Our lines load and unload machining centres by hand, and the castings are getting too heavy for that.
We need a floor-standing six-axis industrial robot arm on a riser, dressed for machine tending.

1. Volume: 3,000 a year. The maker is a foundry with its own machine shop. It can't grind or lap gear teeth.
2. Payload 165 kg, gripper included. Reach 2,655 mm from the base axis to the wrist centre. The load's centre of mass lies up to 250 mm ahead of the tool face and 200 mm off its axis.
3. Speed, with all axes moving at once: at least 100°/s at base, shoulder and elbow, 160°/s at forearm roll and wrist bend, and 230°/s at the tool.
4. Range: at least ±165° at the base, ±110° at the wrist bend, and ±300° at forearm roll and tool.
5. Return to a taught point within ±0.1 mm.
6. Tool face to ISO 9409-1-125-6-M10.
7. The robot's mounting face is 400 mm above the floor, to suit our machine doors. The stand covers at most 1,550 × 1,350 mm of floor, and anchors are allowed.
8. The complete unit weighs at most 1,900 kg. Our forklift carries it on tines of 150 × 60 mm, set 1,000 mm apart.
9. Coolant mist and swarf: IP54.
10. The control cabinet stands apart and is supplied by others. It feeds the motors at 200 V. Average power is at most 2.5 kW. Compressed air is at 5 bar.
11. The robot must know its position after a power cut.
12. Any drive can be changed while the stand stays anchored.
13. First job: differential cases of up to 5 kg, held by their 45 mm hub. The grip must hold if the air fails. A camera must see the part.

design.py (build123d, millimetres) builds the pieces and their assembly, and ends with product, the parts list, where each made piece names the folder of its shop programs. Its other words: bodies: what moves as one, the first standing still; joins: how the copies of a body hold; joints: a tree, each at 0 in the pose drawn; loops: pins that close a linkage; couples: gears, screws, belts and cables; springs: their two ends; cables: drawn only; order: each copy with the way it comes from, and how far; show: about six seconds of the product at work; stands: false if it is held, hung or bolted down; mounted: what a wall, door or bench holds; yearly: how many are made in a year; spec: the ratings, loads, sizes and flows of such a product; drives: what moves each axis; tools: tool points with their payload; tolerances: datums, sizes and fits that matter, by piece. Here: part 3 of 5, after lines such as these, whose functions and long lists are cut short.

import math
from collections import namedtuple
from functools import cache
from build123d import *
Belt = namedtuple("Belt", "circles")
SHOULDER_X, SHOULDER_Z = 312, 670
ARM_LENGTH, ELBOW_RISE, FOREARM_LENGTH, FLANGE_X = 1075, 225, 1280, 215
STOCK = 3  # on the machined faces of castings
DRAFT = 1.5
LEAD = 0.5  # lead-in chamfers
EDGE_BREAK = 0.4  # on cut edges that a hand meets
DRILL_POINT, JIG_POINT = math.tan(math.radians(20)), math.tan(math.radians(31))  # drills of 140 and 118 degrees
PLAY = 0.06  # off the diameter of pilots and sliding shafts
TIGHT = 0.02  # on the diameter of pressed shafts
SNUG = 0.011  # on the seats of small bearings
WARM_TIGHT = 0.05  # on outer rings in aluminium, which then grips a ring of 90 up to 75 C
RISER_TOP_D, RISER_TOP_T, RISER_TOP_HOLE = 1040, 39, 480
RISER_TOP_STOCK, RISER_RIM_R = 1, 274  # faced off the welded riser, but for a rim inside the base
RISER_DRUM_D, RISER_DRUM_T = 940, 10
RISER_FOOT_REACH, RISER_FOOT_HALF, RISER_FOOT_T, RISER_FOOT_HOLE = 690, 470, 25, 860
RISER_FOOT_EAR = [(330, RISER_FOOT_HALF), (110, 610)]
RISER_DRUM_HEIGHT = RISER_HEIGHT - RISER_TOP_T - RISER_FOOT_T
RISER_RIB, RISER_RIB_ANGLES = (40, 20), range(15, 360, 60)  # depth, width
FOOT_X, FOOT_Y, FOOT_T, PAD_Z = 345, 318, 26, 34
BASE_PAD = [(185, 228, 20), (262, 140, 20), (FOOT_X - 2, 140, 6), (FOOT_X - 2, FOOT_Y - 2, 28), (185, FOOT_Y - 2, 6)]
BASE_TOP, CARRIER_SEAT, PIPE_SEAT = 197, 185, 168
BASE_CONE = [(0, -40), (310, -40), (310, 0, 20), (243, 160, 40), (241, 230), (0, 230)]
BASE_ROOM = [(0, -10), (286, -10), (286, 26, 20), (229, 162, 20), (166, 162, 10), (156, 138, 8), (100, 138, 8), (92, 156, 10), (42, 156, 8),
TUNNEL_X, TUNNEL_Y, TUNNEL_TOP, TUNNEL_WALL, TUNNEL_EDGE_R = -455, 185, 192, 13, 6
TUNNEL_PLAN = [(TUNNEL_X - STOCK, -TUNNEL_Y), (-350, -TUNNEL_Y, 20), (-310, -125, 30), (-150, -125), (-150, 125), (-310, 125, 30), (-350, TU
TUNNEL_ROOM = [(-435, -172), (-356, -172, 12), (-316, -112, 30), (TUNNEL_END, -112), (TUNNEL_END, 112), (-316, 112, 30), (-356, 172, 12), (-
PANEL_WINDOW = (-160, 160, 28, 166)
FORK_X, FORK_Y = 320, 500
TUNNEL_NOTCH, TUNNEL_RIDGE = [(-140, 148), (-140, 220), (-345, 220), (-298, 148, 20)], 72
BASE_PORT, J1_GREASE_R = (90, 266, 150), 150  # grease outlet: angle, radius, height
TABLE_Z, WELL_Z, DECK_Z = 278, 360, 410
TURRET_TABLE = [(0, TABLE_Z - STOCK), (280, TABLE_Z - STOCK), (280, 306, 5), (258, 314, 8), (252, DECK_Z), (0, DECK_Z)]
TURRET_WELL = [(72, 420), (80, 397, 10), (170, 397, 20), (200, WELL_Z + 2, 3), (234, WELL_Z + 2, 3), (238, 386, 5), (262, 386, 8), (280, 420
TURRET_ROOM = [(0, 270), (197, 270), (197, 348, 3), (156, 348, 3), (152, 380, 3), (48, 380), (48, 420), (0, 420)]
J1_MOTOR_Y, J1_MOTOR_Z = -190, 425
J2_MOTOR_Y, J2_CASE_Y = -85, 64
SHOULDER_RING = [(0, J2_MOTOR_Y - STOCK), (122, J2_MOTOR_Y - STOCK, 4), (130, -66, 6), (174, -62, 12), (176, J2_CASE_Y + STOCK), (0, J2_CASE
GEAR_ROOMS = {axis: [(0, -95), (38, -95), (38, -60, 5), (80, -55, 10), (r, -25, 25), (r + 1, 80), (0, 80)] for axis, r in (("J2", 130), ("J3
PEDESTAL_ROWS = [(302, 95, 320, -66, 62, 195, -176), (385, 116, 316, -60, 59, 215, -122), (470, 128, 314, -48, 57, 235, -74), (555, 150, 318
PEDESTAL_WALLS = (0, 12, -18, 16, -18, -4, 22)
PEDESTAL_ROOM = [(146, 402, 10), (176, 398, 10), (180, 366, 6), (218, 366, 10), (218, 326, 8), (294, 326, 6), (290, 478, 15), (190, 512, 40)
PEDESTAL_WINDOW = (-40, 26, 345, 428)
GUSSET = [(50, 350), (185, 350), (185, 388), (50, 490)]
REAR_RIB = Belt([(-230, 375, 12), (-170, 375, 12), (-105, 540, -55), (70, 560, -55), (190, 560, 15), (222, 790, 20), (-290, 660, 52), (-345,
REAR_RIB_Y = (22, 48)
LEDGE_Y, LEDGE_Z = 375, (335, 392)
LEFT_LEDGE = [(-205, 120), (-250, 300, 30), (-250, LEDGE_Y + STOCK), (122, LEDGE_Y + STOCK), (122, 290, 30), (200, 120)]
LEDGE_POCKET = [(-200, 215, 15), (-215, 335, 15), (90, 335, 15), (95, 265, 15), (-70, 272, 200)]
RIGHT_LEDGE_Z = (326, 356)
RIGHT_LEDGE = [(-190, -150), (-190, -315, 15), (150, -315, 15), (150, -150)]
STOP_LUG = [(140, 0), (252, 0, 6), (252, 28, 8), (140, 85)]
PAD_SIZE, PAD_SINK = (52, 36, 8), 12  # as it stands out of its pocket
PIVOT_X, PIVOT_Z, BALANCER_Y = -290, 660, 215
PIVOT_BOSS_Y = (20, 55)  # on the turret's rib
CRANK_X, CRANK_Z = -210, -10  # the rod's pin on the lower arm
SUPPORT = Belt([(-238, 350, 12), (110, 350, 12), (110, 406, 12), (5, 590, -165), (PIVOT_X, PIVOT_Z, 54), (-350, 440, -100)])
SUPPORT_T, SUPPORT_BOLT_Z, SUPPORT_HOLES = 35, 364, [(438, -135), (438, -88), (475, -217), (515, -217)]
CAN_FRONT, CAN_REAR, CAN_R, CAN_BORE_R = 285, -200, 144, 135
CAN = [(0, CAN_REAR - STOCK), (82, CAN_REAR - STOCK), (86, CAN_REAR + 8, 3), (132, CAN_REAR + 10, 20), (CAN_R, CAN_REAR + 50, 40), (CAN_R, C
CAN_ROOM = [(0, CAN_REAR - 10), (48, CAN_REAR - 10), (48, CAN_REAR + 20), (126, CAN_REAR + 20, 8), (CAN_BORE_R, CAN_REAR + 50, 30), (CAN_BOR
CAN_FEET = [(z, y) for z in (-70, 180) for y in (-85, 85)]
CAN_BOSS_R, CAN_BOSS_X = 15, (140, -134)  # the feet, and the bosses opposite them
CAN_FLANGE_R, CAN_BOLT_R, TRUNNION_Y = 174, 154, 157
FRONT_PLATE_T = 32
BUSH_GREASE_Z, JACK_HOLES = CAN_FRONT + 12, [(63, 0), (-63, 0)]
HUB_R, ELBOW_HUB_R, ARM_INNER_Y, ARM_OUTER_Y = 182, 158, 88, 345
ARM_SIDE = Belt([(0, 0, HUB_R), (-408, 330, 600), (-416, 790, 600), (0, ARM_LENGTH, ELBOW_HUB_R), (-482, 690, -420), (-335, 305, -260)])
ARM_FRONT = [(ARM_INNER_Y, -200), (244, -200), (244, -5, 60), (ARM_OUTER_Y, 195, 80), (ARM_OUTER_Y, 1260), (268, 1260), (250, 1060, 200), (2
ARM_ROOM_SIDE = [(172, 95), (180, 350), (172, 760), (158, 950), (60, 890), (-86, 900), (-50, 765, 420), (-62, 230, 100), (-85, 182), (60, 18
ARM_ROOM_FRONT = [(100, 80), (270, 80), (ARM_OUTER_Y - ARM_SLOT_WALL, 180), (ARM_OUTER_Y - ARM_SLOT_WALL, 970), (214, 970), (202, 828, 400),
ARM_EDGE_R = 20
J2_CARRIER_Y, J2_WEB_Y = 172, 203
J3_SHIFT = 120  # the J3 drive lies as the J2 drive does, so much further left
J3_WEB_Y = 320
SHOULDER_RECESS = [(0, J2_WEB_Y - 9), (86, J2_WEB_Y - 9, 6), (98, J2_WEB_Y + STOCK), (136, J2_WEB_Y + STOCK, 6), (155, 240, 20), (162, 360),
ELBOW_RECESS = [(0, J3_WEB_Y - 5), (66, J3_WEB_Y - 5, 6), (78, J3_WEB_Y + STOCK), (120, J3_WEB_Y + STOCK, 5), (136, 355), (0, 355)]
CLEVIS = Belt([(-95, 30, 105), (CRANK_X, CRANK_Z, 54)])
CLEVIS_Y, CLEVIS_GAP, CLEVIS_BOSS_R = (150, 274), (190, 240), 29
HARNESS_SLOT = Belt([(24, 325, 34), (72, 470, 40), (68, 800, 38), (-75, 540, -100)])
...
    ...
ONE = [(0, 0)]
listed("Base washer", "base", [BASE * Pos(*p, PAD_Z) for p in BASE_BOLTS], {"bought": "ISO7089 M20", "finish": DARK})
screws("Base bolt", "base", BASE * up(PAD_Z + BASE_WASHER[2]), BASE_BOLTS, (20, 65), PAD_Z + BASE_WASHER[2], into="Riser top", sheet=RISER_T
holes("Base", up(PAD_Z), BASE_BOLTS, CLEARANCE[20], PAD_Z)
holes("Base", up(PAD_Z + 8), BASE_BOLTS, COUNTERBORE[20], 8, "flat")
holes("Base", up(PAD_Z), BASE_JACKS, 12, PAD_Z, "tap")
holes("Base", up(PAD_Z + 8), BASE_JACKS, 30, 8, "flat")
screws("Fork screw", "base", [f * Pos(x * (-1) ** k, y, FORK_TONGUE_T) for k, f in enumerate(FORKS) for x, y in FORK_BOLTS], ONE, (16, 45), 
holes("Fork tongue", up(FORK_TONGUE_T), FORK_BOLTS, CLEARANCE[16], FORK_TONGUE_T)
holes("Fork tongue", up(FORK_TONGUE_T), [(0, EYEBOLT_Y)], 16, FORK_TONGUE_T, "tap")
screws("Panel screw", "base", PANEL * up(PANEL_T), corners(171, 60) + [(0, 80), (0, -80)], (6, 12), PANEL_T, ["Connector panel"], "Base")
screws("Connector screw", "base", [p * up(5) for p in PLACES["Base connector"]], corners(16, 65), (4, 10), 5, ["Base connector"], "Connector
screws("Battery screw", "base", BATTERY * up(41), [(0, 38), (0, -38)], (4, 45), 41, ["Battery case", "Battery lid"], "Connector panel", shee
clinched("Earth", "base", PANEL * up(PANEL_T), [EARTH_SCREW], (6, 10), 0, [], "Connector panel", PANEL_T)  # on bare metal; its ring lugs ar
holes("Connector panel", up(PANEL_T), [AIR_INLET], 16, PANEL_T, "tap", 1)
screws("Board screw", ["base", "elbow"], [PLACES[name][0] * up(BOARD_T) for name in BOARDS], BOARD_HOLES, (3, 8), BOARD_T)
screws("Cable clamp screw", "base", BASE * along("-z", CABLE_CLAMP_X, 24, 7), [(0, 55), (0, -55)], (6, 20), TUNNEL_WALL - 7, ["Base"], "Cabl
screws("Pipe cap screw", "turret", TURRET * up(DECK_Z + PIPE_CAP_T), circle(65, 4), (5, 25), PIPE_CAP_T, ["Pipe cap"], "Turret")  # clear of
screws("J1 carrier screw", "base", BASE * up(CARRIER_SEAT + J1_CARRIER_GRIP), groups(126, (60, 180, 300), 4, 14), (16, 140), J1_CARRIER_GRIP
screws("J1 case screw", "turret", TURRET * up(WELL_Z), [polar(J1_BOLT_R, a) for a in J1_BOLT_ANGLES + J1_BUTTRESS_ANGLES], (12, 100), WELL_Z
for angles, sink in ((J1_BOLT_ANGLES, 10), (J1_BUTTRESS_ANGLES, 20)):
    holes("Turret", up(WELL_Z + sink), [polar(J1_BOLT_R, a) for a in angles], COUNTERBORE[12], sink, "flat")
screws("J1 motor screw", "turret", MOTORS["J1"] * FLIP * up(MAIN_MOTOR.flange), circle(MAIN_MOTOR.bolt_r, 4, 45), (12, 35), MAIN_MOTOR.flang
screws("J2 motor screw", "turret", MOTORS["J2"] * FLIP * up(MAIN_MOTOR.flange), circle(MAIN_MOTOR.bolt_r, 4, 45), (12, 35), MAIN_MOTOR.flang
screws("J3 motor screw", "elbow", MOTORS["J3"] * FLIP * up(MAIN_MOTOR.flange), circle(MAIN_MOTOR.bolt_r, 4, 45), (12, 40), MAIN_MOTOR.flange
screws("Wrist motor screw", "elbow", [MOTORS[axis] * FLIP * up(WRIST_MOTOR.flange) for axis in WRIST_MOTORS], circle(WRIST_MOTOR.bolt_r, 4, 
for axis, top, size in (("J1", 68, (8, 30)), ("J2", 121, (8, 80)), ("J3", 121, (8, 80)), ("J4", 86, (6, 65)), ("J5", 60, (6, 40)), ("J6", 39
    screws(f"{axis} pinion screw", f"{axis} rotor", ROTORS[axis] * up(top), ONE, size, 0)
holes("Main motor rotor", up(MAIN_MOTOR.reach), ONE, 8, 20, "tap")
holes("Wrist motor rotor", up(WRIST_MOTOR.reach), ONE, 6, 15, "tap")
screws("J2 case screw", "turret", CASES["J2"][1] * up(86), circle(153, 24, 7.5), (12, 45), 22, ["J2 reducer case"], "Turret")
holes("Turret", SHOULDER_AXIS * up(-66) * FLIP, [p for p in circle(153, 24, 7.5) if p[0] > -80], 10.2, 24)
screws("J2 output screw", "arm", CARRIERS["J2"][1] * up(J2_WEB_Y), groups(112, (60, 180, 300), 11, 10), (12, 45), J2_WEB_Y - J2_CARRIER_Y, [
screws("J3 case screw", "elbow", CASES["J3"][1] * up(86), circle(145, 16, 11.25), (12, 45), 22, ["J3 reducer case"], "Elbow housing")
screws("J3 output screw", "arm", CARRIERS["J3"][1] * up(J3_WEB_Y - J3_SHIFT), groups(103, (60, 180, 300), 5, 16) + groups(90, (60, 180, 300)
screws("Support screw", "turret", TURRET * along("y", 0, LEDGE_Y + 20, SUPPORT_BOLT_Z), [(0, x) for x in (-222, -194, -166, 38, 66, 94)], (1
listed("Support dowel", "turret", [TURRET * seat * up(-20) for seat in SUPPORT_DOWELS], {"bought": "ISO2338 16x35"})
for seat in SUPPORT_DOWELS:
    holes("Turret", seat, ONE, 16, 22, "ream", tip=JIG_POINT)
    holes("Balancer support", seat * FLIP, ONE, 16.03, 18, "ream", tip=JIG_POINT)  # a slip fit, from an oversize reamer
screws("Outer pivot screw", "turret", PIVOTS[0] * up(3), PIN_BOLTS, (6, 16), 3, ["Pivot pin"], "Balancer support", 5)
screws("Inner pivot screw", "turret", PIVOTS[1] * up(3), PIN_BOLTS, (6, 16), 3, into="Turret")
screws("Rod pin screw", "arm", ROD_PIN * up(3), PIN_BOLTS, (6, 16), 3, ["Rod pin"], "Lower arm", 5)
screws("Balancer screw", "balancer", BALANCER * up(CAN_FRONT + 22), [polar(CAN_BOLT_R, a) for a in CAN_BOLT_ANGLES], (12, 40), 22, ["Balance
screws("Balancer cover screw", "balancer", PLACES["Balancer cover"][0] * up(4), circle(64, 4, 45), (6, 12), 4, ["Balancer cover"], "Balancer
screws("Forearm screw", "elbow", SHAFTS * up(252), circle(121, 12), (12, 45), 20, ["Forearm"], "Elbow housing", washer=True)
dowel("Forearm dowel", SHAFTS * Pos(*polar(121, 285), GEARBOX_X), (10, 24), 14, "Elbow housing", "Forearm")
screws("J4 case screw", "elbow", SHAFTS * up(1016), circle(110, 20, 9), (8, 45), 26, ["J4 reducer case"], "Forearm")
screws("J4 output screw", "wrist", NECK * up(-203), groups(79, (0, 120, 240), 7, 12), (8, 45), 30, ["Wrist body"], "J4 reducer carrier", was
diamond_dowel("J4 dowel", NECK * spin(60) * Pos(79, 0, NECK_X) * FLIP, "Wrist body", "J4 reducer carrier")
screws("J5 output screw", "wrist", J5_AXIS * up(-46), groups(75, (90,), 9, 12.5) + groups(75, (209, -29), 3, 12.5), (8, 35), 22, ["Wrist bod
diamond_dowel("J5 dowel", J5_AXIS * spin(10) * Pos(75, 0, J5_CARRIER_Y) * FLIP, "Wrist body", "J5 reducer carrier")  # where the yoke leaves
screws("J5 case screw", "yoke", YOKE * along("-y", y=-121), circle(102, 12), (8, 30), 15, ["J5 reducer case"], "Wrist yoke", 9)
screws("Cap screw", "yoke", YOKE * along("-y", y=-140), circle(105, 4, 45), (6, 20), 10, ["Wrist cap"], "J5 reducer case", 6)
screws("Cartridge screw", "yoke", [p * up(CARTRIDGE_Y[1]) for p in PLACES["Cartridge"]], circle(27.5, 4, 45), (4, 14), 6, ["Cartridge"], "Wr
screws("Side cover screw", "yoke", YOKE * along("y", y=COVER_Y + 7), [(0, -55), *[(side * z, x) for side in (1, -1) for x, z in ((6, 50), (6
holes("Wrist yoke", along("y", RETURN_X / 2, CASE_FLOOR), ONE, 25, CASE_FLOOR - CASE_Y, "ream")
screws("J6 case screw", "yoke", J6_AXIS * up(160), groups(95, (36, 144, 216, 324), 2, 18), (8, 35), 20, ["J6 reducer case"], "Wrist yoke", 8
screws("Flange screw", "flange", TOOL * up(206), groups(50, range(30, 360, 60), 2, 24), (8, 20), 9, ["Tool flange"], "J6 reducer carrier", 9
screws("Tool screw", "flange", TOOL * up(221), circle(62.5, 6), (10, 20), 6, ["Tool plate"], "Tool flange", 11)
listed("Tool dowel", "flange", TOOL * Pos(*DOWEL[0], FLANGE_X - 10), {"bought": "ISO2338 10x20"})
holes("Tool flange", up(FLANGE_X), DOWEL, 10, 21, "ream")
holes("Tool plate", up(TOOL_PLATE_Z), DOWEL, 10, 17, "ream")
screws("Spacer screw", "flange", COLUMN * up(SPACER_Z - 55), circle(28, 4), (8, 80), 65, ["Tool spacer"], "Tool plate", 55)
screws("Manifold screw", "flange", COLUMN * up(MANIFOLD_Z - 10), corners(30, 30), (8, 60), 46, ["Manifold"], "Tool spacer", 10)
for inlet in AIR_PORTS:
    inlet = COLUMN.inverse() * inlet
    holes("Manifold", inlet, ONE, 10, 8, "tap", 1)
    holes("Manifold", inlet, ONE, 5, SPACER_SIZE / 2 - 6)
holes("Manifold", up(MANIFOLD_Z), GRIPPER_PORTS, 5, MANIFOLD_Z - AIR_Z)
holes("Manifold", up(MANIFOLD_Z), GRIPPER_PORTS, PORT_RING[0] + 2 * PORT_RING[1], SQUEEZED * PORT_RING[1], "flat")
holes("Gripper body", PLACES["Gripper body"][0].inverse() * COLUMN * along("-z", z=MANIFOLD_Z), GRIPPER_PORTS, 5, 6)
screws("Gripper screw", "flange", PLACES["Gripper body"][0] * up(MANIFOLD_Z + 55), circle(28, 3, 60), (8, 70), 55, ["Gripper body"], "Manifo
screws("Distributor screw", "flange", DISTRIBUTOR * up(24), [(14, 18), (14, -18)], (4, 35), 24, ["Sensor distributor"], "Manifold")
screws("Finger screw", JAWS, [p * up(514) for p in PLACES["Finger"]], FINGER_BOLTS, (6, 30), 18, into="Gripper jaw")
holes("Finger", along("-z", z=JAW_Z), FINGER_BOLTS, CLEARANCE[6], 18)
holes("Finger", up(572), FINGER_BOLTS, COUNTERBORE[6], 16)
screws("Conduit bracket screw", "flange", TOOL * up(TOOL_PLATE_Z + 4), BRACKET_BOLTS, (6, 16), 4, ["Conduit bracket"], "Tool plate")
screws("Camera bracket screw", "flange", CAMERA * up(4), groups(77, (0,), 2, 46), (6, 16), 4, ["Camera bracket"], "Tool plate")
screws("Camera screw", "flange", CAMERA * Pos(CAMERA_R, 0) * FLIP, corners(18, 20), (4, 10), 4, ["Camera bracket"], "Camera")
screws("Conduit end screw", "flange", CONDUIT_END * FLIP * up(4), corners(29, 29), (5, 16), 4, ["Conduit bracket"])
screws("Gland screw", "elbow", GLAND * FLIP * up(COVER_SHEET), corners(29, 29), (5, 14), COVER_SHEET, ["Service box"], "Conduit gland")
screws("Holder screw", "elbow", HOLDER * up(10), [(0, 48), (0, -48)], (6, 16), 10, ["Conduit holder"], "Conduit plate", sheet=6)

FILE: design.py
holes("Conduit plate", ELBOW.inverse() * SWIVEL, ONE, SWIVEL_STUD[0], STRIPS["Conduit plate"].thickness, "tap")
screws("Conduit plate screw", "elbow", ELBOW * up(ELBOW_RISE + FOREARM_PAD_Z + 6), [(x, y) for x in FOREARM_PADS for y in (-28, 28)], (8, 16), 6, ["Conduit plate"], "Forearm")
screws("Box screw", "elbow", BOX_FLOOR, [(x, y) for x in (180, 208) for y in (-88, 88)], (10, 25), 8, ["Service box", "Box plate"], "Elbow housing")
clinched("Lid", "elbow", ELBOW * Pos(BOX_MIDDLE, 0, BOX_Z[1]), [(x, y) for x in (15 - BOX_HALF, BOX_HALF - 15) for y in (-200, 0, 200)], (4, 10), BOX_Z[1] - BOX_RIM, ["Box lid"], "Service box", COVER_SHEET)
clinched("Lid side", "elbow", [side * up(BOX_Z[1]) for side in PLACES["Box side"]], [(x, BOX_Y - 15) for x in (-75, 75)], (4, 10), BOX_Z[1] - BOX_RIM, ["Box lid"], "Box side", COVER_SHEET)
HOLES["Lid gasket"] = [hole._replace(depth=COVER_SHEET + TAPE_T) for hole in HOLES["Box lid"]]
clinched("Hood", "elbow", BOX_FLOOR, corners(85, 120), (6, 14), 8, ["Service box", "Box plate"], "Elbow hood", COVER_SHEET)
clinched("Valve", "elbow", VALVES * up(8), [(58, 0), (-58, 0)], (4, 12), 8, ["Valve terminal"], "Service box", COVER_SHEET)
screws("Shoulder cover screw", "turret", [p * up(POST_LENGTH + COVER_SHEET) for p in POSTS["turret"]], ONE, (6, 12), COVER_SHEET, ["Shoulder plate"], "Cover post")
screws("Elbow cover screw", "elbow", [p * up(POST_LENGTH + COVER_SHEET) for p in POSTS["elbow"]], ONE, (6, 12), COVER_SHEET, ["Elbow hood"])
for piece, body in (("Turret", "turret"), ("Elbow housing", "elbow")):
    for post in POSTS[body]:
        holes(piece, PLACES[piece][0].inverse() * post, ONE, 12, 25, "tap")
screws("Stay foot screw", "turret", TURRET * along("-x", STAY_X - STAY_T, J1_MOTOR_Y, STAY_Z[0]), circle(24, 2), (8, 20), STAY_T, ["Hood stay"], "Turret")
screws("Stay screw", "turret", TURRET * along("-x", STAY_X - STAY_T - COVER_SHEET, J1_MOTOR_Y, STAY_Z[1]), corners(24, 16), (6, 8), COVER_SHEET, ["Shoulder hood"], "Hood stay", sheet=STAY_T)
screws("Cheek screw", "elbow", ELBOW * along("-y", 148, -140), [(225, 0), (340, 0)], (6, 12), COVER_SHEET, ["Elbow cheek"], "Elbow housing")
screws("Junction screw", "elbow", ELBOW * along("-y", y=JUNCTION_Y[0] - COVER_SHEET), JUNCTION_BOLTS, (6, 120), 108, ["Junction plate", "Junction back"], "Elbow housing")
screws("Junction block screw", "elbow", JUNCTION_BLOCK * up(17), circle(28, 2), (5, 30), 17 + COVER_SHEET, ["Junction block"], "Elbow housing", 56)
holes("Junction back", ELBOW.inverse() * JUNCTION_BLOCK, circle(28, 2), CLEARANCE[5], COVER_SHEET)
clinched("Elbow connector", "elbow", [p * up(4) for p in PLACES["Elbow connector"]], corners(16, 35), (4, 8), 4, ["Elbow connector"], "Junction plate", COVER_SHEET)
clinched("Tool socket", "elbow", EE_SOCKET * up(3), corners(15, 15), (3, 8), 3, ["Tool socket"], "Junction hood", COVER_SHEET)
screws("Arm plate screw", "arm", PLACES["Arm plate"][0] * up(3), corners(62, 99), (8, 16), 3, ["Arm plate"], "Lower arm")
screws("Clamp plate screw", "arm", [p * up(CLAMP_T) for p in PLACES["Clamp plate"]], [(x, y) for x in (-47, 47) for y in (-22, 0, 22)], (6, 14), CLAMP_T, ["Clamp plate"], "Lower arm")
screws("Arm strap screw", "arm", [p * up(COVER_SHEET) for p in STRAPS[:2]], STRAP_HOLES, (6, 8), COVER_SHEET, ["Harness strap"], "Clamp plate", sheet=CLAMP_T)
clinched("Turret strap", "turret", STRAPS[2] * up(COVER_SHEET), STRAP_HOLES, (6, 10), COVER_SHEET, [], "Turret bracket", STRIPS["Turret bracket"].thickness)
clinched("Elbow strap", "elbow", STRAPS[3] * up(COVER_SHEET), STRAP_HOLES, (6, 10), COVER_SHEET, [], "Elbow bracket", STRIPS["Elbow bracket"].thickness)
screws("Turret bracket screw", "turret", TURRET * along("y", 0, 410, 402), [(0, 48), (0, 84)], (8, 16), 3, ["Turret bracket"], "Balancer support")
screws("Elbow bracket screw", "elbow", ELBOW * along("y", 204, 181), [(155, 0), (188, 0)], (8, 20), 4, ["Elbow bracket"], "Elbow housing")
# Five chambers, each with an inlet and an outlet: J1 (turret's deck, base), J2 (shoulder ring, arm), J3 (elbow's drum, arm), the elbow's gearbox, and the wrist (side cover, body).
# The plug in the wrist cap serves the J5 reducer, that in the rod pin the eye's bearing, and the nipples the balancer's pivots and bush.
plugs("Drain plug", 14, 1.5, ("Base", BASE_OUTLET, BASE_PORT[1] - J1_GREASE_R + 4))

plugs("Grease plug", 10, 1, ("Turret", Pos(-120, -40, 397), 18), ("Turret", SHOULDER_INLET * up(186), 61), *[("Lower arm", port, 28) for port in ARM_PORTS],
      ("Elbow housing", ELBOW_INLET * up(156), 40), *[("Elbow housing", FOREARM_AXIS * spin(turn) * along("x", GEARBOX_R, 0, 186), 30) for turn in (15, 180)], ("Rod pin", up(8), 70),
      ("Wrist body", along("y") * spin(45) * along("x", 52, 0, 10), 18), ("Side cover", along("y", 100, COVER_Y + COVER_T, 22), 0), ("Wrist cap", along("-z", z=WRIST_CAP[-1][1]), 0))
plugs("Grease nipple", 10, 1, ("Pivot pin", up(8), 63), ("Balancer front", along("-x", -147.5, 0, BUSH_GREASE_Z), 80), what="grease nipple DIN 71412 A")
holes("Balancer front", along("-x", -68, 0, BUSH_GREASE_Z), ONE, 7, 40, tip=JIG_POINT)
holes("Rod pin", along("x", EYE_BEARING[0] / 2 + SNUG, 0, BALANCER_Y - CLEVIS_Y[1]), ONE, 4, 20, tip=JIG_POINT)
for turn in (0, 120, 240):
    holes("Guide bush", spin(turn) * along("x", 28, 0, BUSH_GREASE_Z), ONE, 5, 7, tip=JIG_POINT)
holes("Balancer housing", along("-z", z=CAN_REAR), JACK_HOLES, 12, 20, "tap")
holes("Balancer housing", along("-x", -134), [(y, -z) for z, y in CAN_FEET], 10, 14, "tap")
holes("Base", up(CARRIER_SEAT), [polar(J1_GREASE_R, BASE_PORT[0])], 10, CARRIER_SEAT - BASE_PORT[2])
holes("J1 reducer carrier", up(J2_CARRIER_Y), [polar(J1_GREASE_R, -BASE_PORT[0])], 10, OUTPUT_PLATE[1] - OUTPUT_PLATE[0])
holes("Rod eye", along("-z", z=EYE_SHANK), ONE, 24, 35, "tap", 2)
holes("Rod eye", EYE_LOCK * up(1), ONE, 6, 12, "tap")
holes("Lower arm", along("y", y=ARM_OUTER_Y + 6), [(z, x) for x, z in ARM_BOSSES], 8, 9, "tap")  # for the user's equipment
holes("Lower arm", along("y", CRANK_X, CLEVIS_Y[1] - 4, CRANK_Z), [polar(62, a) for a in (20, 135)], 8, 12, "tap")
holes("Balancer support", along("y", y=LEDGE_Y + SUPPORT_T + 1), SUPPORT_HOLES, 10, SUPPORT_T - 3, "tap")
holes("Turret", along("-y", 0, -315, sum(RIGHT_LEDGE_Z) / 2), [(0, x) for x in (-120, -95, -70, 110, 135, 160)], 10, 16, "tap")
for side, y in (("y", 1), ("-y", -1)):
    holes("Base", along(side, -422, y * (TUNNEL_Y + 8), 118), ONE, 8, 12, "tap")
    holes("Base", up(TUNNEL_TOP), [(x, y * 160) for x in (-425, -395)], 6, 7, "tap")
holes("Elbow housing", along("x", 172), [(128, 322), (128, 348)], 8, 14, "tap")
# Tooling holes, through which castings and the riser are screwed down for milling
TOOLING_D = 8
holes("Riser top", up(RISER_TOP_T + RISER_TOP_STOCK), circle(RISER_RIM_R - 18, 4, 45), TOOLING_D, RISER_TOP_T + RISER_TOP_STOCK)
holes("Base", up(FOOT_T + 4), corners(150, 296), TOOLING_D, FOOT_T + 8)
holes("Base", up(BASE_TOP + STOCK), circle(200, 4, 45), TOOLING_D, 42)
holes("Turret", up(RIGHT_LEDGE_Z[1]), [(-180, 305), (60, 305), (-165, -280), (125, -285)], TOOLING_D, 32)
holes("Balancer front", up(CAN_FRONT + FRONT_PLATE_T), circle(91, 4, 45), TOOLING_D, FRONT_PLATE_T)
holes("Elbow housing", along("y", y=J2_CASE_Y + J3_SHIFT + STOCK), groups(157, (270,), 3, 67.5), TOOLING_D, 50)
holes("Elbow housing", along("x", 230), [(163, 198)], TOOLING_D, 64)
holes("Elbow housing", along("x", 150), [(-35, -100), (15, -100)], TOOLING_D, 54)

# ================================================================ machined seats and faces of the castings
Seat = namedtuple("Seat", "axis at size depth core fit pilot", defaults=(False,))  # at: the middle of its floor; size: a diameter, or the sides and corner radius of an oblong


def face(axis, at, size, depth=STOCK + 2, core=0):
    return Seat(axis, at, size, depth, core, False)


def spigot(axis, at, size, depth, d):
    """A flange's face round its pilot."""
    return Seat(axis, at, size, depth, d, False, True)


def bore(axis, at, d, depth):
    return Seat(axis, at, d, depth, 0, True)


SEATS = {
    "Base": [face("-z", (-55, 0, 0), (830, 660, 11)), face("z", (0, 0, BASE_TOP), 492), bore("z", (0, 0, CARRIER_SEAT), 2 * REDUCERS["J1"].carrier_r + PLAY, 12), bore("z", (0, 0, PIPE_SEAT), 100, CARRIER_SEAT - PIPE_SEAT),
             *[face("z", (x, y, PAD_Z), (130, 110, 11)) for x, y in corners(FORK_X, 293)], face("-x", (TUNNEL_X, 0, 95), (400, 220, 11))],
    "Turret": [face("-z", (0, 0, TABLE_Z), 572), bore("-z", (0, 0, 320), 2 * REDUCERS["J1"].body_r, 42), bore("-z", (0, 0, WAVE_SEAT + WAVE_ROOM), 125, 13 + WAVE_ROOM),
               bore("-z", (0, 0, DECK_Z + 1), 110, 18 - WAVE_ROOM), face("z", (0, J1_MOTOR_Y, J1_MOTOR_Z), (196, 196, 11)), bore("z", (0, J1_MOTOR_Y, J1_MOTOR_Z - 7), MAIN_MOTOR.pilot, 7),
               face("y", (SHOULDER_X, J2_CASE_Y, SHOULDER_Z), 360), bore("y", (SHOULDER_X, 38, SHOULDER_Z), 2 * REDUCERS["J2"].body_r, 26), face("y", (-64, LEDGE_Y, SUPPORT_BOLT_Z), (80, 400, 11)),
               face("-y", (SHOULDER_X, J2_MOTOR_Y, SHOULDER_Z), 256), bore("-y", (SHOULDER_X, J2_MOTOR_Y + 7, SHOULDER_Z), MAIN_MOTOR.pilot, 7),
               face("y", (PIVOT_X, PIVOT_BOSS_Y[1], PIVOT_Z), 100), face("-y", (PIVOT_X, PIVOT_BOSS_Y[0], PIVOT_Z), 100), bore("-y", (PIVOT_X, 57, PIVOT_Z), 40, 37)],
    "Balancer support": [face("-y", (-64, LEDGE_Y, SUPPORT_BOLT_Z), (70, 390, 11)), face("-y", (PIVOT_X, LEDGE_Y, PIVOT_Z), 100),
                         face("y", (PIVOT_X, LEDGE_Y + SUPPORT_T, PIVOT_Z), 100), bore("y", (PIVOT_X, LEDGE_Y - 0.5, PIVOT_Z), 40, SUPPORT_T + 0.5)],
    "Balancer housing": [face("z", (0, 0, CAN_FRONT), 360), face("-z", (0, 0, CAN_REAR), 180),
                         *[s for axis, side in (("y", 1), ("-y", -1)) for s in (face(axis, (0, side * TRUNNION_Y, 0), 96), bore(axis, (0, side * (TRUNNION_Y - 17), 0), 47 - TIGHT, 17),
                                                                                face(axis, (0, side * (TRUNNION_Y - 18), 0), 40))]],
    "Balancer front": [face("-z", (0, 0, CAN_FRONT), 360), face("z", (0, 0, 319), 124), bore("z", (0, 0, CAN_FRONT - 0.5), 60, 34.5)],
    "Lower arm": [face("-y", (0, ARM_INNER_Y, 0), 366, core=310), bore("-y", (0, J2_CARRIER_Y, 0), 2 * REDUCERS["J2"].carrier_r + PLAY, STOCK),
                  bore("-y", (0, J3_CARRIER_Y, ARM_LENGTH), 2 * REDUCERS["J3"].carrier_r + PLAY, STOCK),
                  face("y", (0, J2_WEB_Y, 0), 252, core=186), face("y", (0, J2_WEB_Y - 8.5, 0), 50, 14), face("y", (0, J3_WEB_Y, ARM_LENGTH), 230, core=156),
                  face("y", (CRANK_X, CLEVIS_Y[1], CRANK_Z), 96, 25), bore("y", (CRANK_X, CLEVIS_Y[1] - 97, CRANK_Z), 40 + PLAY, 97),
                  face("y", (ARM_PLATE_X, ARM_PAD_Y, ARM_PLATE_Z), (272, 180, 11)), *[face("y", (x, ARM_PAD_Y, z), (84, 130, 11)) for x, z in ARM_CLAMPS]],
    "Elbow housing": [face("y", (0, J2_CASE_Y + J3_SHIFT, 0), 340), bore("y", (0, 38 + J3_SHIFT, 0), 2 * REDUCERS["J3"].body_r, 26), face("y", (200, 177, 172), (90, 80, 11)),
                      face("-y", (-20, J2_MOTOR_Y + J3_SHIFT, -20), (220, 220, 11)), bore("-y", (0, J2_MOTOR_Y + J3_SHIFT + 7, 0), MAIN_MOTOR.pilot, 7),
                      face("x", (GEARBOX_X, 0, ELBOW_RISE), 290), bore("x", (GEARBOX_X - 8, 0, ELBOW_RISE), 2 * GEARBOX_BORE_R, 8), bore("x", (145, 0, ELBOW_RISE), 28, 8), face("x", (143, 0, ELBOW_RISE), 24, 2),
                      face("-x", (WRIST_MOTOR_X, -70, 236), (164, 292, 11)), face("-x", (WRIST_MOTOR_X, 70, 289), (180, 186, 11)),
                      *[bore("-x", (WRIST_MOTOR_X + 6, y, ELBOW_RISE + z), WRIST_MOTOR.pilot, 6) for y, z in (polar(*spot) for spot in WRIST_MOTORS.values())],
                      face("z", (176, 4, ELBOW_TOP), (116, 304, 11))],
    "Forearm": [face("-z", (0, 0, GEARBOX_X - 6), 180), spigot("-z", (0, 0, GEARBOX_X), 286, 10, 2 * (GEARBOX_BORE_R - PLAY)),
                bore("-z", (0, 0, J4_BEARING_Z[1]), 90 - WARM_TIGHT, J4_BEARING_Z[1] - GEARBOX_X + 6), face("z", (0, 0, 252), 286, core=216), bore("-z", (0, 0, J4_SEAL_Z[1]), 80, J4_SEAL_Z[1] - J4_BEARING_Z[1]),
                face("z", (0, 0, J4_CASE_X), 252), bore("z", (0, 0, 963), 200, 27), *[face("y", (0, FOREARM_PAD_Z, z), (44, 100, 11)) for z in FOREARM_PADS]],
    "Wrist body": [face("-x", (NECK_X, 0, 0), 204), bore("-x", (-77, 0, 0), 66, -77 - NECK_X), bore("-x", (-84, 0, 0), 72, -84 - NECK_X), face("x", (-203, 0, 0), 204, 6, 141),
                   face("-y", (0, J5_CARRIER_Y, 0), 192), bore("-y", (0, -62, 0), 76, 6), face("y", (0, BARREL_END, 0), 112), bore("y", (0, SUPPORT_BEARING_Y[0], 0), 68 - WARM_TIGHT, BARREL_END - SUPPORT_BEARING_Y[0])],
    "Wrist yoke": [face("-y", (15, J5_CASE_Y, 0), (246, 280, 11)), bore("-y", (0, J5_CARRIER_Y + 2, 0), 184, 40),
                   face("y", (38, COVER_Y, 0), (150, 234, 11)), face("y", (RETURN_X / 2, CASE_FLOOR, 0), (68, RETURN_X + 68, 33)),
                   bore("y", (0, CASE_Y - 4, 0), 45, 18), bore("y", (RETURN_X, 26, 0), 45, 52), face("x", (BRIDGE_X, 3, 0), (250, 184, 11)), bore("x", (BRIDGE_X - 6, 0, 0), 120, 6)],
    "Rod eye": [face("y", (0, EYE_WIDTH / 2, 0), 140), bore("y", (0, -EYE_BEARING[2] / 2, 0), EYE_BEARING[1] - TIGHT, (EYE_WIDTH + EYE_BEARING[2]) / 2),
                face("-y", (0, -EYE_WIDTH / 2, 0), 140), face("-y", (0, 1 - EYE_BEARING[2] / 2, 0), 58, 4), face("-z", (0, 0, EYE_SHANK), (70, 60, 11))],
    "Wrist cap": [face("z", (0, 0, -130), 234)],
    "Side cover": [face("-y", (36, COVER_Y, 0), (150, 230, 11))],
}
INNER_FACES = {"Lower arm": [face("y", (CRANK_X, CLEVIS_GAP[0], CRANK_Z), 2 * CLEVIS_BOSS_R + 2, CLEVIS_GAP[1] - CLEVIS_GAP[0])]}  # reached through the pin's bore
CLIP_GROOVES = {clip.housing: [face(clip.axis, clip.at, clip.groove, clip.width)] for clip in BORE_CLIPS.values()}


# ================================================================ castings, with their stock
def base_tunnel(plan, floor, wall=0):
    """The cable tunnel with a notch in each shoulder, or the room within its wall."""
    with BuildPart() as tunnel:
        slab(plan, "xy", floor, TUNNEL_TOP - wall)
        for side in (1, -1):
            slab(TUNNEL_NOTCH, "xz", side * (TUNNEL_RIDGE - wall), side * (TUNNEL_Y + 20), 12, CUT, Pos(-wall / 2, 0, -wall))
        if not wall:
            fillet([e for e in creases(tunnel.part) if e.center().Z > TUNNEL_TOP / 2 and TUNNEL_X < e.center().X < -160], TUNNEL_EDGE_R)
    return tunnel.part


def base_casting():
    tunnel, room = base_tunnel(TUNNEL_PLAN, -22), base_tunnel(TUNNEL_ROOM, TUNNEL_WALL, TUNNEL_WALL)
    with BuildPart() as base:
        turned(BASE_CONE)
        feature(tunnel, blend=9)
        split(bisect_by=Plane.XY.offset(-STOCK))
        split(bisect_by=Plane.XY.offset(BASE_TOP + STOCK), keep=Keep.BOTTOM)
        slab(oblong(-FOOT_X, FOOT_X, -FOOT_Y, FOOT_Y, 30), "xy", -STOCK, FOOT_T, blend=8)
        for sx, sy in corners(1, 1):
            slab([(sx * x, sy * y, r) for x, y, r in BASE_PAD], "xy", 10, PAD_Z + STOCK)
        slab(oblong(286, FOOT_X - 2, -75, 75, 8), "xy", 10, PAD_Z + 6, 4)  # datum pad
        boss(17, -34, 0, BASE_OUTLET, 4, blend=5)
        for side in (1, -1):
            slab(oblong(-445, -400, 95, 140, 6), "xz", side * 178, side * (TUNNEL_Y + 8), 3, blend=3)
        turned(BASE_ROOM, mode=CUT)
        slab(oblong(-16, 16, 134, 175, 8), "xz", J1_GREASE_R - 16, 238)  # rib round the grease way
        feature(room, CUT)
        slab(oblong(*PANEL_WINDOW, 12), "yz", TUNNEL_X - 10, -420, mode=CUT)
    return base.part


def pedestal_section(z, back, front, right, left, x, y):
    return outline([(*p, 14) for p in ((back, y), (x, y), (front, right), (front, left), (back, left))], "xy", z).outer_wire()


def pad_pocket(at):
    """It holds a stop pad, and leaves it room to bulge."""
    length, width, _ = PAD_SIZE
    slab(oblong(-width / 2 - 4, width / 2 + 4, -length / 2 - 4, length / 2 + 4, 5), "xy", -PAD_SINK, 2, mode=CUT, at=at)


def turret_upright():
    with BuildPart() as upright:
        turned(SHOULDER_RING, SHOULDER_AXIS)
        feature(Solid.make_loft([pedestal_section(*row) for row in PEDESTAL_ROWS]), blend=10)
        slab(REAR_RIB, "xz", *REAR_RIB_Y, 6, blend=8)
        boss(44, PIVOT_BOSS_Y[0] - STOCK, PIVOT_BOSS_Y[1] + STOCK, along("y", PIVOT_X, 0, PIVOT_Z))
        for lug, pad in zip(J2_STOPS, J2_PADS):
            slab(STOP_LUG, "xy", -32, 32, 5, at=lug, blend=3)
            pad_pocket(pad)
        boss(13, 160, 186, SHOULDER_INLET, 3, blend=5)
    return upright.part


@cache
def turret_casting():
    upright, hollow = turret_upright(), Solid.make_loft([pedestal_section(*map(sum, zip(row, PEDESTAL_WALLS))) for row in PEDESTAL_ROWS])
    with BuildPart() as turret:
        turned(TURRET_TABLE)
        slab(LEFT_LEDGE, "xy", *LEDGE_Z, 6, blend=12)
        slab(RIGHT_LEDGE, "xy", *RIGHT_LEDGE_Z, 6, blend=5)
        slab(LEDGE_POCKET, "xy", LEDGE_Z[0] + 16, 420, 6, CUT)
        turned(TURRET_WELL, mode=CUT)
        boss(68, 325, 400, Pos(0, J1_MOTOR_Y))
        slab(oblong(-92, 92, J1_MOTOR_Y - 92, J1_MOTOR_Y + 92, 22), "xy", 392, J1_MOTOR_Z + STOCK, 3, blend=3)
        feature(upright)
        slab(GUSSET, "yz", 146, 166, 5)
        slab(oblong(270, 324, 32, 64, 8), "xy", TABLE_Z + 4, 330, 4)
        turned(TURRET_ROOM, mode=CUT)
        boss(53, 338, 440, Pos(0, J1_MOTOR_Y), mode=CUT)
        turned(GEAR_ROOMS["J2"], SHOULDER_AXIS, CUT)
        feature(hollow & prism(PEDESTAL_ROOM, "xz", -200, 100), CUT)
        slab(oblong(*PEDESTAL_WINDOW, 16), "yz", 240, 340, mode=CUT, blend=4)
    return turret.part


def balancer_support_casting():
    outer = LEDGE_Y + SUPPORT_T
    with BuildPart() as support:
        slab(SUPPORT, "xz", LEDGE_Y + 4, outer - 3, 7)
        slab(oblong(-246, 118, 341, 390, 8), "xz", LEDGE_Y - STOCK, LEDGE_Y + 15)
        boss(46, LEDGE_Y - STOCK, outer + STOCK, along("y", PIVOT_X, 0, PIVOT_Z))
        slab(oblong(-160, -60, 420, 456, 8), "xz", outer - 12, outer + 1, 2)
        slab(oblong(-238, -196, 455, 535, 8), "xz", outer - 12, outer + 1, 2)
    return support.part


def can_flange():
    return [(*polar(CAN_FLANGE_R, quarter + side), 22) for quarter in (45, 135, 225, 315) for side in (-13, 13)]


def balancer_housing_casting():
    with BuildPart() as can:
        turned(CAN, spin(180))
        slab(can_flange(), "xy", CAN_FRONT - 42, CAN_FRONT + 20, 14, blend=5)
        split(bisect_by=Plane.XY.offset(CAN_FRONT + STOCK), keep=Keep.BOTTOM)
        boss(44, -TRUNNION_Y - STOCK, TRUNNION_Y + STOCK, along("y"), blend=8)
        for z, y in CAN_FEET:
            boss(CAN_BOSS_R, 90, CAN_BOSS_X[0], along("x", 0, y, z), 4, blend=5)
            boss(CAN_BOSS_R, 90, -CAN_BOSS_X[1], along("-x", 0, y, z), 2, blend=3)  # for lifting eyes
        turned(CAN_ROOM, mode=CUT)
    return can.part


def balancer_front_casting():
    with BuildPart() as plate:
        extrude(outline(can_flange(), "xy", CAN_FRONT - STOCK), FRONT_PLATE_T + STOCK, taper=DRAFT)
        fillet(plate.edges().group_by(Axis.Z)[-1], 10)
        turned([(0, CAN_FRONT), (66, CAN_FRONT), (57, CAN_FRONT + FRONT_PLATE_T + 2 + STOCK), (0, CAN_FRONT + FRONT_PLATE_T + 2 + STOCK)])
    return plate.part


def rod_eye_casting():
    with BuildPart() as eye:
        extrude(outline(ROD_EYE, "xz"), EYE_WIDTH / 2 + STOCK, both=True, taper=DRAFT)
    return eye.part


def arm_room():
    with BuildPart() as room:
        feature(carved(ARM_ROOM_SIDE, ARM_ROOM_FRONT))
        for top in ARM_BACKING_TOPS:
            turned(ARM_BACKING, along("y", *top), CUT)
    return room.part


@cache
def lower_arm_casting():
    room, elbow_axis, (first, last), (inner, outer) = arm_room(), along("y", z=ARM_LENGTH), ARM_LUG_ANGLES, ARM_LUG_R
    with BuildPart() as arm:
        feature(carved(ARM_SIDE, ARM_FRONT, ARM_EDGE_R))
        boss(HUB_R - 3, ARM_INNER_Y - STOCK, 130, along("y"))
        slab(CLEVIS, "xz", CLEVIS_Y[0], CLEVIS_Y[1] - 4, 8, blend=8)
        boss(45.5, 250, CLEVIS_Y[1] + STOCK, along("y", CRANK_X, 0, CRANK_Z))
        slab([(*polar(r, angle), 8) for r, angle in ((inner, first), (outer, first), (outer, last), (inner, last))], "xy", *ARM_LUG_Y, 4, at=along("y"), blend=8)  # meets the J2 stops
        slab(ARM_DOG_SIDE, "yz", *ARM_DOG_X, 3, at=ARM_DOG, blend=6)  # meets the J3 stop
        for x, z in ARM_BOSSES:
            boss(15, 325, ARM_OUTER_Y + 6, along("y", x, 0, z), 2.5, blend=3)
        slab(oblong(-82, 82, -128, 128, 16), "xz", 334, ARM_PAD_Y + STOCK, at=Pos(ARM_PLATE_X, 0, ARM_PLATE_Z))
        for x, z in ARM_CLAMPS:
            slab(oblong(x - 58, x + 58, z - 34, z + 34, 10), "xz", 326, ARM_PAD_Y + STOCK)
        turned(SHOULDER_RECESS, along("y"), CUT, 3)
        turned(ELBOW_RECESS, elbow_axis, CUT, 4)
        feature(room, CUT)
        boss(22, J2_WEB_Y - 13, J2_WEB_Y + STOCK, along("y"), 2)  # seat of a riser, milled off
        for port in ARM_PORTS:
            boss(12, -13, 0, port, 2)
        turned(SHOULDER_CUP, along("y"), CUT)
        turned(ELBOW_CUP, elbow_axis, CUT)
        slab(oblong(-300, -160, -140, 150), "xz", CLEVIS_GAP[0] - 4, CLEVIS_GAP[1] + 4, 4, CUT)
        for side, y in zip(("y", "-y"), CLEVIS_GAP):
            boss(CLEVIS_BOSS_R, -6, STOCK, along(side, CRANK_X, y, CRANK_Z))
        slab(HARNESS_SLOT, "xz", 320, 360, mode=CUT)
        slab(oblong(*HUB_WINDOW, 17), "xy", 120, 200, mode=CUT)
        slab(oblong(*HUB_SLOT, 8), "xy", 30, 160, mode=CUT)
        for x, z, r, y0, y1 in ARM_CORE_HOLES:
            boss(r, y0, y1, along("y", x, 0, z), mode=CUT)
    return arm.part


def elbow_housing_casting():
    with BuildPart() as elbow:
        slab(ELBOW_WEB, "xz", 44, 176, 10)
        slab(ELBOW_APRON, "xz", -62, 70, 8)
        turned(ELBOW_DRUM, along("y") * spin(-90))
        boss(GEARBOX_R, 160, GEARBOX_X + STOCK, FOREARM_AXIS * spin(90), blend=8)
        slab(oblong(-105, 105, 270, ELBOW_TOP + STOCK, 8), "yz", 164, 222, 4, blend=5)  # equipment face
        slab(MOTOR_PLATE, "yz", WRIST_MOTOR_X - STOCK, 172, 4)
        slab(ELBOW_RIB, "xz", 136, 180, 4)
        slab(oblong(-29, 29, -39, 39, 8), "xy", -26, 0.5, 2, at=J3_PAD)
        pad_pocket(J3_PAD)
        boss(PINION_ROOMS["J6"][0] + 8, 160, PINION_ROOMS["J6"][1] + 8, FOREARM_AXIS * Pos(*polar(*WRIST_MOTORS["J6"])), 6)
        boss(13, 135, 156, ELBOW_INLET, 3)
        for y in (-42, 26):
            boss(11, -20, 0, Pos(137, y, -124) * Rot(0, 135, 0), 4)
        turned(GEAR_ROOMS["J3"], along("y", y=J3_SHIFT), CUT)
        turned(GEARBOX_ROOM, FOREARM_AXIS, CUT)
        for axis, (r, end) in PINION_ROOMS.items():
            boss(r, 120, end, FOREARM_AXIS * Pos(*polar(*WRIST_MOTORS[axis])), 3, CUT)
        slab(ELBOW_ROOM, "xz", -44, 60, 4, CUT)
        feature(carved(WEB_ROOM_SIDE, WEB_ROOM_FRONT), CUT)
        boss(16, -45, 20, Pos(164, 40, -60) * Rot(0, 116, 0), mode=CUT)  # core hole
    return elbow.part


def forearm_casting():
    with BuildPart() as forearm:
        turned(FOREARM)
        for z in FOREARM_PADS:
            slab(oblong(-42, 42, z - 15, z + 15, 14), "xz", 50, FOREARM_PAD_Z + STOCK, blend=3)
        turned(FOREARM_ROOM, mode=CUT)
    return forearm.part


def wrist_body_casting():
    with BuildPart() as wrist:
        turned(BARREL, along("y") * spin(90))
        slab(oblong(-NECK_HALF_Y + 6, NECK_HALF_Y, -NECK_HALF_Z, NECK_HALF_Z, 28), "yz", -205, 0, blend=8)
        turned(NECK_FLANGE, along("x"), blend=12)
        slab(oblong(-229, -205, -22, 22, 5), "xz", 85, 103, 3)  # zero mark
        slab(oblong(-22, 22, -30, 30, 9), "xy", -NECK_HALF_Z - 1, NECK_HALF_Z + 1, at=Pos(*NECK_PAD_AT))
        turned([(0, NECK_X - 10), (30, NECK_X - 10), (30, -78), (36, -78, 3), (36, -34), (33, -18), (33, -10), (0, -10)], along("x"), CUT)
        turned([(0, -80), (36, -80), (36, 27, 4), (29, 32), (29, 80), (0, 80)], along("y") * spin(90), CUT)
    return wrist.part

def wrist_yoke_casting():
    hump = [Wire.make_circle(r, Plane((x, y, 0), (1, 0, 0), (0, 1, 0))) for x, y, r in ((112, -40, 18), (RETURN_X, -8, 31), (RETURN_X, 70, 31))]
    with BuildPart() as yoke:
        slab(BRIDGE, "xz", -90, 82, 5)
        slab(YOKE_RING, "xz", J5_CASE_Y - 20, J5_CARRIER_Y - 2, 7, blend=8)
        feature(Solid.make_loft(hump, ruled=True))
        slab(SIDE_CASE, "xz", CASE_Y, COVER_Y + 20, 8, blend=3)
        split(bisect_by=Plane.YZ.offset(BRIDGE_X + STOCK), keep=Keep.BOTTOM)
        slab(oblong(-200, 200, -200, 200), "xz", J5_CASE_Y - STOCK, COVER_Y + STOCK, mode=Mode.INTERSECT)
        slab(oblong(-36, RETURN_X + 35, -36, 36, 34), "xz", CASE_FLOOR + STOCK, 130, mode=CUT)
        boss(25, -2, 30, along("y", RETURN_X), mode=CUT)  # room for the last mitre pair
        boss(25.5, 102, 150, along("x"), mode=CUT)
    return yoke.part


def wrist_cap_casting():
    with BuildPart() as cap:
        turned(WRIST_CAP)
    return cap.part


def side_cover_casting():
    with BuildPart() as cover:
        extrude(-outline(SIDE_COVER, "xz", COVER_Y - STOCK), COVER_T + STOCK, taper=2 * DRAFT)
        fillet(cover.edges().group_by(Axis.Y)[-1], 3)
    return cover.part


# ================================================================ machining features
def tap_drill(hole):
    return {8: 6.8, 12: 10.2}.get(hole.d, hole.d - hole.pitch)


def hole_profile(hole):
    r = hole.d / 2
    if hole.kind == "tap":
        core, floor = tap_drill(hole) / 2, -hole.depth - 2 * hole.pitch
        return [(0, 0), (r, 0), (r, -hole.depth), (core, -hole.depth), (core, floor), (0, floor - DRILL_POINT * core)]
    return [(0, 0), (r, 0), (r, -hole.depth), (0, -hole.depth - hole.tip * r * (hole.kind != "flat"))]


def drill(name):
    """Cuts the holes listed for a piece, kind by kind."""
    for kind in ("flat", "tap", "plain", "ream"):
        if tools := [lathed(hole_profile(h), h.at) for h in HOLES[name] if h.kind == kind]:
            add(tools, mode=CUT, clean=False)
    if name in O_RINGS:
        r, cord, height, side = O_RINGS[name]
        turned(ring(r - 0.65 * cord, r + 0.65 * cord, height - side * SQUEEZED * cord, height), mode=CUT)


def seat_room(seat, stock=0):
    """What a seat takes away, less so much stock."""
    at = along(seat.axis, *seat.at)
    if isinstance(seat.size, tuple):
        u, v, r = seat.size
        return prism(oblong(-u / 2, u / 2, -v / 2, v / 2, r), "xy", stock, seat.depth).moved(at)
    r = seat.size / 2 - stock
    if seat.fit and not stock:
        return lathed([(0, 0), (r, 0), (r, seat.depth - LEAD), (r + LEAD, seat.depth), (0, seat.depth)], at)
    return lathed(ring(seat.core / 2, r, stock, seat.depth + 2 * stock), at)


def machined(name, casting):
    with BuildPart() as piece:
        add(casting)
        for seat in SEATS[name] + INNER_FACES.get(name, []) + CLIP_GROOVES.get(name, []):
            add(seat_room(seat), mode=CUT, clean=False)
        drill(name)
    return piece.part


def chamfered(profile, skip=None):
    """A turned profile with a lead-in on each outside corner but those of a screw hole."""
    out = []
    for k, p in enumerate(profile):
        here = Vector(*p)
        back, on = Vector(*profile[k - 1]) - here, Vector(*profile[(k + 1) % len(profile)]) - here
        if p[0] and p[0] != skip and not (p[0] < 5 and p[0] == min(profile)[0]) and on.cross(back).Z > 0 and min(back.length, on.length) > 2 * LEAD:
            out += [tuple(here + side.normalized() * LEAD)[:2] for side in (back, on)]
        else:
            out.append(p)
    return out


def key_shape(key, extra=0):
    width, height, length = key
    return prism(Belt([(0, (length - width) / 2, width / 2), (0, (width - length) / 2, width / 2)]), "yz", 0, height + extra)


def keyway_top(key, d):
    return d / 2 + key[1] - KEY_DEPTH[key[1]] + 0.2


def hub_keyway(key, seat):
    slab(oblong(0, keyway_top(key, seat[0]), -key[0] / 2, key[0] / 2), "xy", *seat[1:], mode=CUT)


def keyways(name):
    for key, d, middle in KEYWAYS.get(name, ()):
        add(key_place(key, d, middle) * key_shape(key, 1), mode=CUT)
    if name in HUB_KEYWAYS:
        hub_keyway(*HUB_KEYWAYS[name])


def round_piece(name, profile=None):
    with BuildPart() as piece:
        turned(profile or chamfered(TURNED[name]), spin(90))
        keyways(name)
        if name in SPLINED:
            spline, band = SPLINES[name[:2]], sorted(SPLINED[name])
            add(lathed(ring(0, spline.relief, *band)) - toothed(spline.module, spline.teeth, *band, 0), mode=CUT)
        drill(name)
    return piece.part


def half_tooth(module, teeth, r, backlash=BACKLASH):
    """Half the angle that a 20 degree involute tooth spans at a radius."""
    pitch_r, pressure = module * teeth / 2, math.radians(20)
    roll = math.acos(min(pitch_r * math.cos(pressure) / r, 1))
    return math.degrees((math.pi / 2 - backlash) / teeth + math.tan(pressure) - pressure - math.tan(roll) + roll)


def toothed(module, teeth, start, end, backlash=BACKLASH):
    """A spur gear's body, with a tooth on +x."""
    root, tip = module * (teeth / 2 - 1.25), module * (teeth / 2 + 1)
    foot = max(root, module * teeth / 2 * math.cos(math.radians(20)))
    edges = []
    for k in range(teeth):
        def at(r, side, tooth=k):
            return Vector(*polar(r, 360 * tooth / teeth + side * half_tooth(module, teeth, r, backlash)), start)
        flank = (foot, 0.6 * foot + 0.4 * tip, tip)
        edges += [Edge.make_three_point_arc(*(at(r, side) for r in flank)) for side in (-1, 1)]
        edges += [Edge.make_line(at(tip, -1), at(tip, 1)), Edge.make_line(at(root, 1), at(root, -1, k + 1))]
        edges += [Edge.make_line(at(root, side), at(foot, side)) for side in (-1, 1) if foot > root]
    return Solid.extrude(Face(Wire(edges)), (0, 0, end - start))


def spline_hole(axis):
    """The corners of a sleeve's splined hole."""
    module, teeth, *_ = SPLINES[axis]
    radii = [spline_bore(axis) / 2 - 0.1, module * (teeth / 2 + 0.1), module * (teeth / 2 + 1.2)]
    flank = [(r, half_tooth(module, teeth, r, -SPLINE_PLAY / module)) for r in radii]
    return [polar(r, 360 * k / teeth + side * half) for k in range(teeth) for side in (-1, 1) for r, half in flank[::-side]]


def splined_sleeve(axis):
    profile = TURNED[f"{axis} coupling"]
    with BuildPart() as sleeve:
        turned(chamfered(profile))
        slab(spline_hole(axis), "xy", profile[0][1], profile[1][1], mode=CUT)
    return sleeve.part


def thinning(gear):
    """Of each tooth of a spur gear that is quenched, in modules."""
    return BACKLASH + QUENCH_ALLOWANCE * gear.teeth / 2


def gear_blank(name):
    gear = GEARS[name]
    return chamfered(gear.blank, gear.module * (gear.teeth / 2 + 1))


def keyed_bore(gear):
    """As much of the bore as the keyway runs in: a blind one leaves room for the chips."""
    d, start, end = gear.bore
    return d, start, end - 3 * (gear.bore in (MAIN_SEAT, WRIST_SEAT))


def spur_gear(name):
    gear = GEARS[name]
    core = gear.module * (gear.teeth / 2 - 1.3)
    with BuildPart() as piece:
        turned([(min(r, core) if gear.band[0] <= z <= gear.band[1] else r, z) for r, z in gear_blank(name)], spin(90))
        add(toothed(gear.module, gear.teeth, *gear.band, thinning(gear)) - lathed(ring(0, core - 0.2, *gear.band)))
        if gear.key:
            hub_keyway(gear.key, keyed_bore(gear))
        keyways(name)
    return piece.part


def mitre_point(mitre, height, share=1.0):
    """(radius, z) so far above the pitch cone at the teeth's heel, drawn toward the apex by share."""
    pitch_r = mitre.module * mitre.teeth / 2
    return (pitch_r + height * math.sqrt(0.5)) * share, (pitch_r - height * math.sqrt(0.5)) * share


def mitre_blank(mitre):
    toe = 1 - mitre.face * math.sqrt(2) / (mitre.module * mitre.teeth)
    tip, toe_tip, heel_z = mitre_point(mitre, mitre.module), mitre_point(mitre, mitre.module, toe), mitre_point(mitre, -1.25 * mitre.module)[1] + 0.5
    bore_r, hub_r, tip_r, front = mitre.bore / 2, mitre.hub_d / 2, mitre.tip_d / 2, mitre_point(mitre, -1.25 * mitre.module, toe)[1] + mitre.recess
    return [toe_tip, (tip_r, tip_r * tip[1] / tip[0]), (tip_r, sum(tip) - tip_r), (sum(tip) - heel_z, heel_z), (hub_r, heel_z), (hub_r, mitre.back - LEAD), (hub_r - LEAD, mitre.back),
            (bore_r + LEAD, mitre.back), (bore_r, mitre.back - LEAD), (bore_r, front), (sum(toe_tip) - front, front)]


def mitre_section(mitre):
    """The gap between two teeth at their heel, which is that of the back cone's spur gear."""
    teeth = mitre.teeth * math.sqrt(2)
    heights = [mitre.module * h for h in (-1.25, -0.6, -0.2, 0.25, 0.7, 1.3)]
    flank = []
    for height in heights:
        r = mitre.module * teeth / 2 + height
        radial, across = polar(r, 180 / teeth - half_tooth(mitre.module, teeth, r, 2 * BACKLASH))
        x, z = mitre_point(mitre, radial - mitre.module * teeth / 2)
        flank.append((x, across, z))
    return [Vector(x, -y, z) for x, y, z in flank[::-1]] + [Vector(*p) for p in flank]


def mitre_gear(name):
    mitre = MITRES[name]
    gap = Solid.make_loft([Wire.make_polygon([p * share for p in mitre_section(mitre)]) for share in (0.55, 1.1)], ruled=True)
    with BuildPart() as piece:
        turned(mitre_blank(mitre))
        with PolarLocations(0, mitre.teeth, 180 / mitre.teeth):
            add(gap, mode=CUT)
        hub_keyway(mitre.key, (mitre.bore, 10, mitre.back))
    return piece.part


def strip_section(strip):
    """The outline of a sheet bent along a path."""
    path, sides = [Vector(*p) for p in strip.path], {1: [], -1: []}
    runs = [(b - a).normalized() for a, b in zip(path, path[1:])]
    for spot, before, after in zip(path, runs[:1] + runs, runs + runs[-1:]):
        turn, left = before.cross(after).Z, Vector(0, 0, 1).cross(before + after) / (1 + before.dot(after))
        for side, points in sides.items():
            p = spot + left * (side * strip.thickness / 2)
            points.append((p.X, p.Y, 0 if abs(turn) < 1e-9 else strip.radius + strip.thickness * (turn * side < 0)))
    return sides[1] + sides[-1][::-1]


def folded(name):
    strip = STRIPS[name]
    slab(strip_section(strip), strip.view, strip.start, strip.end)
    drill(name)


def bent_piece(name):
    with BuildPart() as piece:
        folded(name)
    return piece.part


def flat_piece(name, shape, thickness, view="xy", start=0, openings=()):
    """A plate, with round openings (u, v, diameter) besides its screw holes."""
    with BuildPart() as piece:
        if isinstance(shape, (int, float)):
            boss(shape / 2, 0, thickness)
        else:
            slab(shape, view, start, start + thickness)
        for u, v, d in openings:
            boss(d / 2, 0, thickness, along({"xy": "z", "xz": "y", "yz": "x"}[view], *in_view(view, u, v, start)), mode=CUT)
        drill(name)
    return piece.part


def hexagon(across_flats):
    return circle(across_flats / math.sqrt(3), 6)


# ================================================================ made pieces
def riser_foot_outline():
    quarter = [(RISER_FOOT_REACH, RISER_FOOT_HALF), *RISER_FOOT_EAR]
    return [(sx * x, sy * y, 20) for sx, sy in corners(1, 1) for x, y in quarter[::sx * sy]]


def make_riser_foot():
    plate = flat_piece("Riser foot", riser_foot_outline(), RISER_FOOT_T, openings=[(0, 0, RISER_FOOT_HOLE), *[(x, y, 28) for x, y in ANCHORS]])
    with BuildPart() as foot:
        add(plate)
        chamfer(foot.faces().sort_by(Axis.Z)[-1].outer_wire().edges(), EDGE_BREAK)
    return foot.part


def make_riser_drum():
    with BuildPart() as drum:
        turned(ring(RISER_DRUM_D / 2 - RISER_DRUM_T, RISER_DRUM_D / 2, 0, RISER_DRUM_HEIGHT))
    return drum.part


def make_riser_rib():
    depth, width = RISER_RIB
    return flat_piece("Riser rib", oblong(-depth / 2, depth / 2, -width / 2, width / 2), RISER_DRUM_HEIGHT)
